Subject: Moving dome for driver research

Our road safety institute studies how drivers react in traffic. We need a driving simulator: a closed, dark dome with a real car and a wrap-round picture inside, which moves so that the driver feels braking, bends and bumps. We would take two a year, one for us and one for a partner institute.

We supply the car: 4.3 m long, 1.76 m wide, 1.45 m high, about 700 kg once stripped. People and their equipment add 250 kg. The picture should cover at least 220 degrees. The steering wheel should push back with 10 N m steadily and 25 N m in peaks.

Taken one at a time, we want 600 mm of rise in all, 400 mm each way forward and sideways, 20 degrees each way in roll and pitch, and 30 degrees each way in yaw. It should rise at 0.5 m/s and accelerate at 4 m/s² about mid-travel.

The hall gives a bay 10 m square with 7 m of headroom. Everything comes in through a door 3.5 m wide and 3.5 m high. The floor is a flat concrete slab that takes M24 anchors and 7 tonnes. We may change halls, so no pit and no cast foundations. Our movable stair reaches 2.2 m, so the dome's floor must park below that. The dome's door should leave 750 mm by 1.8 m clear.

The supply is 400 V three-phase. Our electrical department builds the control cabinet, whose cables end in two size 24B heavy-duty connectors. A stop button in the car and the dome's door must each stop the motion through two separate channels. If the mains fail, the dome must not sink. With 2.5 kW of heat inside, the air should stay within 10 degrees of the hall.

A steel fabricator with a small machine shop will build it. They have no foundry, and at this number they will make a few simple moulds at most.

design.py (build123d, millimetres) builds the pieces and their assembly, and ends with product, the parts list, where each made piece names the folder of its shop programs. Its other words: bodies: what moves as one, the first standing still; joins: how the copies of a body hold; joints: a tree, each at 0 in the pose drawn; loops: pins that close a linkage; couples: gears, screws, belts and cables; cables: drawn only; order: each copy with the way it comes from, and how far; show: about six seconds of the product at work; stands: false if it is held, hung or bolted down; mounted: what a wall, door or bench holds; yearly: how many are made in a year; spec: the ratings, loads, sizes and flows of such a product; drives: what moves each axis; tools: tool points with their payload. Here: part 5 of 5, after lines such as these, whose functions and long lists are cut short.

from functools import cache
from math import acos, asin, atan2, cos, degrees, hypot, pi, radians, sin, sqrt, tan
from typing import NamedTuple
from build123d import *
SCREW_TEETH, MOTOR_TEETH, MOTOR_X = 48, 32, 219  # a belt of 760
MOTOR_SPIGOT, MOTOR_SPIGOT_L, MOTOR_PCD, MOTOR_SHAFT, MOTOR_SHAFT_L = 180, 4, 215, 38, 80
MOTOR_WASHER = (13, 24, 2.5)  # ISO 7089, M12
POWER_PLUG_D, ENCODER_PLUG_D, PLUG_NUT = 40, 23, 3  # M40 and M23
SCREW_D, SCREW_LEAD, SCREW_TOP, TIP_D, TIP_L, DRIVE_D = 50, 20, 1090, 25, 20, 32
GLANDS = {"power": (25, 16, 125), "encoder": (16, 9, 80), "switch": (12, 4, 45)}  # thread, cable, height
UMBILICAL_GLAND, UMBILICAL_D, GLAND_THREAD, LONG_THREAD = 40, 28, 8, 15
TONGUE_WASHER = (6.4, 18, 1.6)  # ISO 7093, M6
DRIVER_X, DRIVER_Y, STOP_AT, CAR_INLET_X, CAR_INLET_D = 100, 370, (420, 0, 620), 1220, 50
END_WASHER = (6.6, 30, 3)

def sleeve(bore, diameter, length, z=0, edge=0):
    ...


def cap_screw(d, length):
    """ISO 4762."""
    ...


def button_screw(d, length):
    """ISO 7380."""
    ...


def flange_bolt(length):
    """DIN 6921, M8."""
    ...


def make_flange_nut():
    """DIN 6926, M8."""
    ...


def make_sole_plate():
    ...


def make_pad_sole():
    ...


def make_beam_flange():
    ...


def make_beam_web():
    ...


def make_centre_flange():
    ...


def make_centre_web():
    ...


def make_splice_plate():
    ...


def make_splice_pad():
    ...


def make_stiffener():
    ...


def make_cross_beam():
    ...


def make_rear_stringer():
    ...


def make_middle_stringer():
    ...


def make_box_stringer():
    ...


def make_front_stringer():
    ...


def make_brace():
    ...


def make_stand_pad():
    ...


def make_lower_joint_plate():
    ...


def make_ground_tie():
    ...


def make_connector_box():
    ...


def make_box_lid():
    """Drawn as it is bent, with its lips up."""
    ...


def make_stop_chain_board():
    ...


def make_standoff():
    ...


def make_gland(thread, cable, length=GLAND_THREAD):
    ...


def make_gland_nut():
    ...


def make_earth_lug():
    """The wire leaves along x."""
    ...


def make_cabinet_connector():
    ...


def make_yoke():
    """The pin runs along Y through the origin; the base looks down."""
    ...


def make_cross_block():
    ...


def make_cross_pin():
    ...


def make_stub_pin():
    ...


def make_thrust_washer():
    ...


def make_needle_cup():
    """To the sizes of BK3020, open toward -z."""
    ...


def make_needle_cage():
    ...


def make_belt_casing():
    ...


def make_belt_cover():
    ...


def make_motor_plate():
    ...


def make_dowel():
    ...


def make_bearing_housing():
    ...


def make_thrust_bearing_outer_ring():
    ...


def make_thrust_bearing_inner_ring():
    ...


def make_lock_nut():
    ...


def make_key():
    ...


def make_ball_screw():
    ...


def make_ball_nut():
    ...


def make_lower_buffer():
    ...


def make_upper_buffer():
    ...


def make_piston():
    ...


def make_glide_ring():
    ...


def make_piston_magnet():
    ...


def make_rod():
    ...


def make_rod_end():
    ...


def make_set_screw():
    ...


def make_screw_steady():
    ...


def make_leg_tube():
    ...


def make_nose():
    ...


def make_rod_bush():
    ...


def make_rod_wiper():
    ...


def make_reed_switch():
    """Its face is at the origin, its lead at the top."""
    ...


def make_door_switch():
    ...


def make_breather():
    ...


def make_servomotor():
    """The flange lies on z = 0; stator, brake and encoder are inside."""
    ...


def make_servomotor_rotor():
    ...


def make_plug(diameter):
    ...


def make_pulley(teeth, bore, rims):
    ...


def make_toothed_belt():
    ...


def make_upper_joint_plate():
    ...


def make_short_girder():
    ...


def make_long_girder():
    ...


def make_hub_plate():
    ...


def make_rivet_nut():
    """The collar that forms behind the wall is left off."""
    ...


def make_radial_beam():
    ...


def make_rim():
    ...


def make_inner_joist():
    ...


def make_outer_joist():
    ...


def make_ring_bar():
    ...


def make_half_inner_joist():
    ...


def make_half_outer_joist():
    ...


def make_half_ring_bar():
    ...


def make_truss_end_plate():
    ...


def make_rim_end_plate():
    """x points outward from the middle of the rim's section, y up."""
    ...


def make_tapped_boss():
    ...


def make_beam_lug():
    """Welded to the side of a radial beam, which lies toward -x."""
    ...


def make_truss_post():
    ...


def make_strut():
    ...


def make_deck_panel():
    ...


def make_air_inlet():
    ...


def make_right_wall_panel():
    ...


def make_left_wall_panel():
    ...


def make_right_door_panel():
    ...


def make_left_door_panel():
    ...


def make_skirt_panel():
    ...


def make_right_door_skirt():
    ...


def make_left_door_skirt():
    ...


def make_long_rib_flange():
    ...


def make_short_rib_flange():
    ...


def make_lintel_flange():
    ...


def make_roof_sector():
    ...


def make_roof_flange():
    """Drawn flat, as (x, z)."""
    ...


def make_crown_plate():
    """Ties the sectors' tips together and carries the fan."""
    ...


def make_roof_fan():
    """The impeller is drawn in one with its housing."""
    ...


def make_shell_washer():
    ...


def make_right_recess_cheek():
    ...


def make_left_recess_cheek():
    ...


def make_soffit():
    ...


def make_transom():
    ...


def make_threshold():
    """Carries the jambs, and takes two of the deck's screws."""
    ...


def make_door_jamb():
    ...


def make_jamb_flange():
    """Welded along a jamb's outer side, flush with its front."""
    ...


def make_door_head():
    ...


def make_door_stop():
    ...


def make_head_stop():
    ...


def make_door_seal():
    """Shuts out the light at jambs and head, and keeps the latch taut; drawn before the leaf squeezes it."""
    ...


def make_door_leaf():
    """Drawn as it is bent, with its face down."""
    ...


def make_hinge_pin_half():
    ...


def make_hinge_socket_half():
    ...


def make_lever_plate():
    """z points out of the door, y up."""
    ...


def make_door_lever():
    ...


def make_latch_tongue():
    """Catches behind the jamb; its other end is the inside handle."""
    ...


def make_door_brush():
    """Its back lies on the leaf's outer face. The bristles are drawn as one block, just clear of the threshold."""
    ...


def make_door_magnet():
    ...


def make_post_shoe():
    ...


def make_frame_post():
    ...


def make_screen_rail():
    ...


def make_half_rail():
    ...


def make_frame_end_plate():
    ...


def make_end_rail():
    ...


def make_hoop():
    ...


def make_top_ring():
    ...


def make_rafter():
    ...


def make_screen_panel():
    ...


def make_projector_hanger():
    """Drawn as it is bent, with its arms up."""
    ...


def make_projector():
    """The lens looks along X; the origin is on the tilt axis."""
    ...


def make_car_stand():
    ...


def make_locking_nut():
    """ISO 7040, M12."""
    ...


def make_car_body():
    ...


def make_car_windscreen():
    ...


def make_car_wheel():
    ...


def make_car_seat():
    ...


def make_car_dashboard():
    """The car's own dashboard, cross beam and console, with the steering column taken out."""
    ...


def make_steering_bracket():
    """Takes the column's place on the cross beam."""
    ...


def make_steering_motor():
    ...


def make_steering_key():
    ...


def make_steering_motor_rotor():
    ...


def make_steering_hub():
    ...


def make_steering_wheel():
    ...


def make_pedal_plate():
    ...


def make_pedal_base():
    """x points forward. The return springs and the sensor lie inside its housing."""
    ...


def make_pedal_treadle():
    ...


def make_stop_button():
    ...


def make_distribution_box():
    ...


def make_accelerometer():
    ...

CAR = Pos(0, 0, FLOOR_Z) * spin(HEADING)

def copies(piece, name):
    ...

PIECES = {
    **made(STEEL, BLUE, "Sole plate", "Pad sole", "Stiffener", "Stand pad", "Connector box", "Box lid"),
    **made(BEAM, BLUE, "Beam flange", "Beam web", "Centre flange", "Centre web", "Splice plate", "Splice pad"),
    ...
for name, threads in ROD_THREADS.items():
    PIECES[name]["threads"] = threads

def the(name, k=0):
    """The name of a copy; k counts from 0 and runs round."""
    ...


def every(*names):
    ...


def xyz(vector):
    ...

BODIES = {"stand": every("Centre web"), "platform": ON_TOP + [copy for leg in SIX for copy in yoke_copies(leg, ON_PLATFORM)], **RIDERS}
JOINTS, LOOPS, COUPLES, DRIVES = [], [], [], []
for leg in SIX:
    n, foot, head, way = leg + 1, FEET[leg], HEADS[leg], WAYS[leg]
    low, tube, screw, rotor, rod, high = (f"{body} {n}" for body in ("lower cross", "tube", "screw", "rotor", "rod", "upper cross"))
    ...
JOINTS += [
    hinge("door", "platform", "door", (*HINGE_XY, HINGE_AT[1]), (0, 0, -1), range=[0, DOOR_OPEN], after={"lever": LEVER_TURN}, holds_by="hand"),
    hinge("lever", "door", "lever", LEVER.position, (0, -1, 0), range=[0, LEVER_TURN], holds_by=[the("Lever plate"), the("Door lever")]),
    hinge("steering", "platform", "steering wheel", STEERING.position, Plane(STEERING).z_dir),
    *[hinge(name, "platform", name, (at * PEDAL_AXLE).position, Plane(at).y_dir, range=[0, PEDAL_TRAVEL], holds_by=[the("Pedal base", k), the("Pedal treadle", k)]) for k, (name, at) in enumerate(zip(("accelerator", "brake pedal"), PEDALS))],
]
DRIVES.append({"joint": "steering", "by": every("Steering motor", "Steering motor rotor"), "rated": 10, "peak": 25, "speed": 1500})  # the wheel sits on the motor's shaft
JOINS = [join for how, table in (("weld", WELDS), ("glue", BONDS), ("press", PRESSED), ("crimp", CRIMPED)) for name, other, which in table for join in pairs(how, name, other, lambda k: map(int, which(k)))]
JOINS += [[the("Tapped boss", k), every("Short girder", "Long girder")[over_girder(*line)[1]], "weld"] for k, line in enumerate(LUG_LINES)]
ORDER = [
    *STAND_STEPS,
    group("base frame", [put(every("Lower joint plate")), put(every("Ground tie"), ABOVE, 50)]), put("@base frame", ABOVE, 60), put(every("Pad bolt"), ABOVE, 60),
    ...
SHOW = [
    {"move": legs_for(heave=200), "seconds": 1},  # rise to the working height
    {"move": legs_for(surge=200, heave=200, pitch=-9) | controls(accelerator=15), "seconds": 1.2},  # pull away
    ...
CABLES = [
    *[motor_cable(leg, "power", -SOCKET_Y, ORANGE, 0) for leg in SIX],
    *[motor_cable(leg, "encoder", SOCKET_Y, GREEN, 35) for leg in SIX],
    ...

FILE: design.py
if __name__ == "__main__":
    assembly = Compound(children=[
        *copies(make_sole_plate(), "Sole plate"),  # Sole plate
        *copies(make_pad_sole(), "Pad sole"),  # Pad sole
        *copies(make_beam_flange(), "Beam flange"),  # Beam flange
        *copies(make_beam_web(), "Beam web"),  # Beam web
        *copies(make_centre_flange(), "Centre flange"),  # Centre flange
        *copies(make_centre_web(), "Centre web"),  # Centre web
        *copies(make_splice_plate(), "Splice plate"),  # Splice plate
        *copies(make_splice_pad(), "Splice pad"),  # Splice pad
        *copies(cap_screw(16, 40), "Splice screw"),  # Splice screw
        *copies(make_stiffener(), "Stiffener"),  # Stiffener
        *copies(make_cross_beam(), "Cross beam"),  # Cross beam
        *copies(make_rear_stringer(), "Rear stringer"),  # Rear stringer
        *copies(make_middle_stringer(), "Middle stringer"),  # Middle stringer
        *copies(make_box_stringer(), "Box stringer"),  # Box stringer
        *copies(make_front_stringer(), "Front stringer"),  # Front stringer
        *copies(make_brace(), "Brace"),  # Brace
        *copies(make_stand_pad(), "Stand pad"),  # Stand pad
        *copies(make_lower_joint_plate(), "Lower joint plate"),  # Lower joint plate
        *copies(make_ground_tie(), "Ground tie"),  # Ground tie
        *copies(cap_screw(20, 45), "Pad bolt"),  # Pad bolt
        *copies(make_connector_box(), "Connector box"),  # Connector box
        *copies(button_screw(6, 12), "Box screw"),  # Box screw
        *copies(make_earth_lug(), "Earth lug"),  # Earth lug
        *copies(cap_screw(6, 12), "Earth screw"),  # Earth screw
        *copies(make_box_lid(), "Box lid"),  # Box lid
        *copies(cap_screw(4, 8), "Lid screw"),  # Lid screw
        *copies(make_gland(*GLANDS["power"][:2]), "Power gland"),  # Power gland
        *copies(make_gland(*GLANDS["encoder"][:2]), "Encoder gland"),  # Encoder gland
        *copies(make_gland(*GLANDS["switch"][:2]), "Switch gland"),  # Switch gland
        *copies(make_gland(UMBILICAL_GLAND, UMBILICAL_D, LONG_THREAD), "Umbilical gland"),  # Umbilical gland
        *copies(make_gland_nut(), "Gland nut"),  # Gland nut
        *copies(make_cabinet_connector(), "Cabinet connector"),  # Cabinet connector
        *copies(cap_screw(4, 10), "Connector screw"),  # Connector screw
        *copies(make_standoff(), "Standoff"),  # Standoff
        *copies(make_stop_chain_board(), "Stop chain board"),  # Stop chain board
        *copies(cap_screw(3, 6), "Board screw"),  # Board screw
        *copies(make_belt_casing(), "Belt casing"),  # Belt casing
        *copies(cap_screw(10, 100), "Casing screw"),  # Casing screw
        *copies(make_belt_cover(), "Belt cover"),  # Belt cover
        *copies(button_screw(6, 12), "Cover screw"),  # Cover screw
        *copies(make_dowel(), "Dowel"),  # Dowel
        *copies(make_motor_plate(), "Motor plate"),  # Motor plate
        *copies(make_bearing_housing(), "Bearing housing"),  # Bearing housing
        *copies(make_thrust_bearing_outer_ring(), "Thrust bearing outer ring"),  # Thrust bearing outer ring
        *copies(cap_screw(8, 90), "Tube screw"),  # Tube screw
        *copies(make_leg_tube(), "Leg tube"),  # Leg tube
        *copies(make_nose(), "Nose"),  # Nose
        *copies(cap_screw(8, 40), "Nose screw"),  # Nose screw
        *copies(make_rod_bush(), "Rod bush"),  # Rod bush
        *copies(make_rod_wiper(), "Rod wiper"),  # Rod wiper
        *copies(make_upper_buffer(), "Upper buffer"),  # Upper buffer
        *copies(make_reed_switch(), "Limit switch"),  # Limit switch
        *copies(make_breather(), "Breather"),  # Breather
        *copies(make_servomotor(), "Servomotor"),  # Servomotor
        *copies(sleeve(*MOTOR_WASHER), "Motor washer"),  # Motor washer
        *copies(cap_screw(12, 40), "Motor screw"),  # Motor screw
        *copies(make_plug(POWER_PLUG_D), "Power plug"),  # Power plug
        *copies(make_plug(ENCODER_PLUG_D), "Encoder plug"),  # Encoder plug
        *copies(make_toothed_belt(), "Toothed belt"),  # Toothed belt
        *copies(make_servomotor_rotor(), "Servomotor rotor"),  # Servomotor rotor
        *copies(make_pulley(MOTOR_TEETH, MOTOR_SHAFT, rims=True), "Motor pulley"),  # Motor pulley
        *copies(make_key(), "Motor key"),  # Motor key
        *copies(make_set_screw(), "Motor pulley set screw"),  # Motor pulley set screw
        *copies(make_ball_screw(), "Ball screw"),  # Ball screw
        *copies(make_thrust_bearing_inner_ring(), "Thrust bearing inner ring"),  # Thrust bearing inner ring
        *copies(make_lock_nut(), "Lock nut"),  # Lock nut
        *copies(make_lower_buffer(), "Lower buffer"),  # Lower buffer
        *copies(make_pulley(SCREW_TEETH, DRIVE_D, rims=False), "Screw pulley"),  # Screw pulley
        *copies(make_key(), "Screw key"),  # Screw key
        *copies(make_set_screw(), "Screw pulley set screw"),  # Screw pulley set screw
        *copies(make_screw_steady(), "Screw steady"),  # Screw steady
        *copies(cap_screw(10, 25), "Steady screw, thread lock"),  # Steady screw, thread lock
        *copies(make_ball_nut(), "Ball nut"),  # Ball nut
        *copies(cap_screw(10, 35), "Nut screw"),  # Nut screw
        *copies(make_piston(), "Piston"),  # Piston
        *copies(make_glide_ring(), "Glide ring"),  # Glide ring
        *copies(make_piston_magnet(), "Piston magnet"),  # Piston magnet
        *copies(make_set_screw(), "Piston set screw"),  # Piston set screw
        *copies(make_rod(), "Rod"),  # Rod
        *copies(make_rod_end(), "Rod end"),  # Rod end
        *copies(make_set_screw(), "Rod end set screw"),  # Rod end set screw
        *copies(make_yoke(), "Yoke"),  # Yoke
        *copies(cap_screw(12, 30), "Yoke screw"),  # Yoke screw
        *copies(make_cross_block(), "Cross block"),  # Cross block
        *copies(make_cross_pin(), "Cross pin"),  # Cross pin
        *copies(make_stub_pin(), "Stub pin"),  # Stub pin
        *copies(make_thrust_washer(), "Thrust washer"),  # Thrust washer
        *copies(make_needle_cup(), "Needle cup"),  # Needle cup
        *copies(make_upper_joint_plate(), "Upper joint plate"),  # Upper joint plate
        *copies(make_short_girder(), "Short girder"),  # Short girder
        *copies(make_long_girder(), "Long girder"),  # Long girder
        *copies(make_hub_plate(), "Hub plate"),  # Hub plate
        *copies(make_radial_beam(), "Radial beam"),  # Radial beam
        *copies(make_rim(), "Rim"),  # Rim
        *copies(make_inner_joist(), "Inner joist"),  # Inner joist
        *copies(make_outer_joist(), "Outer joist"),  # Outer joist
        *copies(make_truss_post(), "Truss post"),  # Truss post
        *copies(make_ring_bar(), "Ring bar"),  # Ring bar
        *copies(make_strut(), "Strut"),  # Strut
        *copies(make_half_inner_joist(), "Half inner joist"),  # Half inner joist
        *copies(make_half_outer_joist(), "Half outer joist"),  # Half outer joist
        *copies(make_half_ring_bar(), "Half ring bar"),  # Half ring bar
        *copies(make_truss_end_plate(), "Truss end plate"),  # Truss end plate
        *copies(make_rim_end_plate(), "Rim end plate"),  # Rim end plate
        *copies(cap_screw(12, 45), "Parting bolt"),  # Parting bolt
        *copies(make_locking_nut(), "Parting nut"),  # Parting nut
        *copies(make_tapped_boss(), "Tapped boss"),  # Tapped boss
        *copies(make_beam_lug(), "Beam lug"),  # Beam lug
        *copies(cap_screw(12, 30), "Lug screw"),  # Lug screw
        *copies(make_rivet_nut(), "Beam rivet nut"),  # Beam rivet nut
        *copies(make_rivet_nut(), "Rim rivet nut"),  # Rim rivet nut
        *copies(make_gland(UMBILICAL_GLAND, UMBILICAL_D, LONG_THREAD), "Hub gland"),  # Hub gland
        *copies(make_gland_nut(), "Hub gland nut"),  # Hub gland nut
        *copies(make_earth_lug(), "Hub earth lug"),  # Hub earth lug
        *copies(cap_screw(6, 12), "Hub earth screw"),  # Hub earth screw
        *copies(make_deck_panel(), "Deck panel"),  # Deck panel
        *copies(button_screw(8, 20), "Deck screw"),  # Deck screw
        *copies(button_screw(8, 30), "Foot screw"),  # Foot screw
        *copies(make_air_inlet(), "Air inlet"),  # Air inlet
        *copies(cap_screw(4, 8), "Air inlet screw"),  # Air inlet screw
        *copies(make_right_wall_panel(), "Right wall panel"),  # Right wall panel
        *copies(make_left_wall_panel(), "Left wall panel"),  # Left wall panel
        *copies(make_right_door_panel(), "Right door panel"),  # Right door panel
        *copies(make_left_door_panel(), "Left door panel"),  # Left door panel
        *copies(make_skirt_panel(), "Skirt panel"),  # Skirt panel
        *copies(make_right_door_skirt(), "Right door skirt"),  # Right door skirt
        *copies(make_left_door_skirt(), "Left door skirt"),  # Left door skirt
        *copies(make_long_rib_flange(), "Long rib flange"),  # Long rib flange
        *copies(make_short_rib_flange(), "Short rib flange"),  # Short rib flange
        *copies(make_lintel_flange(), "Lintel flange"),  # Lintel flange
        *copies(flange_bolt(40), "Seam bolt"),  # Seam bolt
        *copies(make_flange_nut(), "Seam nut"),  # Seam nut
        *copies(flange_bolt(40), "Lintel bolt"),  # Lintel bolt
        *copies(make_flange_nut(), "Lintel nut"),  # Lintel nut
        *copies(make_shell_washer(), "Shell washer"),  # Shell washer
        *copies(button_screw(8, 25), "Rim screw"),  # Rim screw
        *copies(make_roof_sector(), "Roof sector"),  # Roof sector
        *copies(make_roof_flange(), "Roof flange"),  # Roof flange
        *copies(flange_bolt(40), "Roof bolt"),  # Roof bolt
        *copies(make_flange_nut(), "Roof nut"),  # Roof nut
        *copies(flange_bolt(30), "Eave bolt"),  # Eave bolt
        *copies(make_flange_nut(), "Eave nut"),  # Eave nut
        *copies(make_crown_plate(), "Crown plate"),  # Crown plate
        *copies(flange_bolt(30), "Crown bolt"),  # Crown bolt
        *copies(make_flange_nut(), "Crown nut"),  # Crown nut
        *copies(make_roof_fan(), "Roof fan"),  # Roof fan
        *copies(cap_screw(5, 10), "Fan screw"),  # Fan screw
        *copies(make_right_recess_cheek(), "Right recess cheek"),  # Right recess cheek
        *copies(make_left_recess_cheek(), "Left recess cheek"),  # Left recess cheek
        *copies(make_soffit(), "Soffit"),  # Soffit
        *copies(make_transom(), "Transom"),  # Transom
        *copies(make_threshold(), "Threshold"),  # Threshold
        *copies(make_door_jamb(), "Door jamb"),  # Door jamb
        *copies(make_jamb_flange(), "Jamb flange"),  # Jamb flange
        *copies(flange_bolt(30), "Cheek bolt"),  # Cheek bolt
        *copies(make_flange_nut(), "Cheek nut"),  # Cheek nut
        *copies(make_door_head(), "Door head"),  # Door head
        *copies(make_door_stop(), "Door stop"),  # Door stop
        *copies(make_head_stop(), "Head stop"),  # Head stop
        *copies(make_door_seal(), "Door seal"),  # Door seal
        *copies(make_door_switch(), "Door switch"),  # Door switch
        *copies(make_door_leaf(), "Door leaf"),  # Door leaf
        *copies(make_door_magnet(), "Door magnet"),  # Door magnet
        *copies(make_door_brush(), "Door brush"),  # Door brush
        *copies(cap_screw(5, 12), "Lever plate screw, thread lock"),  # Lever plate screw, thread lock
        *copies(make_latch_tongue(), "Latch tongue"),  # Latch tongue
        *copies(sleeve(*TONGUE_WASHER), "Tongue washer"),  # Tongue washer
        *copies(cap_screw(6, 12), "Tongue screw"),  # Tongue screw
        *copies(make_post_shoe(), "Post shoe"),  # Post shoe
        *copies(make_frame_post(), "Frame post"),  # Frame post
        *copies(make_screen_rail(), "Screen rail"),  # Screen rail
        *copies(make_end_rail(), "End rail"),  # End rail
        *copies(make_hoop(), "Hoop"),  # Hoop
        *copies(make_rafter(), "Rafter"),  # Rafter
        *copies(make_top_ring(), "Top ring"),  # Top ring
        *copies(make_half_rail(), "Half rail"),  # Half rail
        *copies(make_frame_end_plate(), "Frame end plate"),  # Frame end plate
        *copies(cap_screw(12, 45), "Frame bolt"),  # Frame bolt
        *copies(make_locking_nut(), "Frame nut"),  # Frame nut
        *copies(make_projector_hanger(), "Projector hanger"),  # Projector hanger
        *copies(make_projector(), "Projector"),  # Projector
        *copies(cap_screw(10, 20), "Projector screw"),  # Projector screw
        *copies(make_screen_panel(), "Screen panel"),  # Screen panel
        *copies(make_car_stand(), "Car stand"),  # Car stand
        *copies(make_car_wheel(), "Car wheel"),  # Car wheel
        *copies(make_car_seat(), "Car seat"),  # Car seat
        *copies(cap_screw(12, 45), "Car screw"),  # Car screw
        *copies(make_locking_nut(), "Car nut"),  # Car nut
        *copies(make_stop_button(), "Stop button"),  # Stop button
        *copies(make_distribution_box(), "Distribution box"),  # Distribution box
        *copies(make_accelerometer(), "Accelerometer"),  # Accelerometer
        *copies(make_needle_cage(), "Needle cage"),  # Needle cage
        *copies(make_hinge_pin_half(), "Hinge pin half"),  # Hinge pin half
        *copies(make_hinge_socket_half(), "Hinge socket half"),  # Hinge socket half
        *copies(make_lever_plate(), "Lever plate"),  # Lever plate
        *copies(make_door_lever(), "Door lever"),  # Door lever
        *copies(make_car_body(), "Car body"),  # Car body
        *copies(make_car_windscreen(), "Car windscreen"),  # Car windscreen
        *copies(make_car_dashboard(), "Car dashboard"),  # Car dashboard
        *copies(make_steering_bracket(), "Steering bracket"),  # Steering bracket
        *copies(cap_screw(8, 20), "Bracket screw"),  # Bracket screw
        *copies(make_steering_motor(), "Steering motor"),  # Steering motor
        *copies(make_steering_motor_rotor(), "Steering motor rotor"),  # Steering motor rotor
        *copies(flange_bolt(30), "Steering motor bolt"),  # Steering motor bolt
        *copies(make_flange_nut(), "Steering motor nut"),  # Steering motor nut
        *copies(make_steering_key(), "Steering key"),  # Steering key
        *copies(make_steering_hub(), "Steering hub"),  # Steering hub
        *copies(sleeve(*END_WASHER), "Shaft end washer"),  # Shaft end washer
        *copies(cap_screw(6, 20), "Shaft end screw, thread lock"),  # Shaft end screw, thread lock
        *copies(make_steering_wheel(), "Steering wheel"),  # Steering wheel
        *copies(cap_screw(5, 16), "Steering wheel screw"),  # Steering wheel screw
        *copies(make_pedal_plate(), "Pedal plate"),  # Pedal plate
        *copies(flange_bolt(40), "Pedal plate bolt"),  # Pedal plate bolt
        *copies(make_flange_nut(), "Pedal plate nut"),  # Pedal plate nut
        *copies(make_pedal_base(), "Pedal base"),  # Pedal base
        *copies(make_pedal_treadle(), "Pedal treadle"),  # Pedal treadle
        *copies(button_screw(6, 12), "Pedal screw"),  # Pedal screw
    ])


product = {
    "name": "Dome driving simulator on an electric hexapod",
    "yearly": 2,
    "pieces": PIECES,
    "bodies": BODIES,
    "joins": JOINS,
    "joints": JOINTS,
    "loops": LOOPS,
    "couples": COUPLES,
    "drives": DRIVES,
    "tools": [{"on": the("Car seat", 1), "at": xyz((CAR * Pos(DRIVER_X, DRIVER_Y, 600)).position), "payload_kg": 250}],
    "cables": CABLES,
    "order": ORDER,
    "show": SHOW,
    "stands": False,
    "mounted": every("Sole plate", "Pad sole"),  # by floor anchors, which are left out
    "spec": {"grams": 6000000, "volts": 400},
}
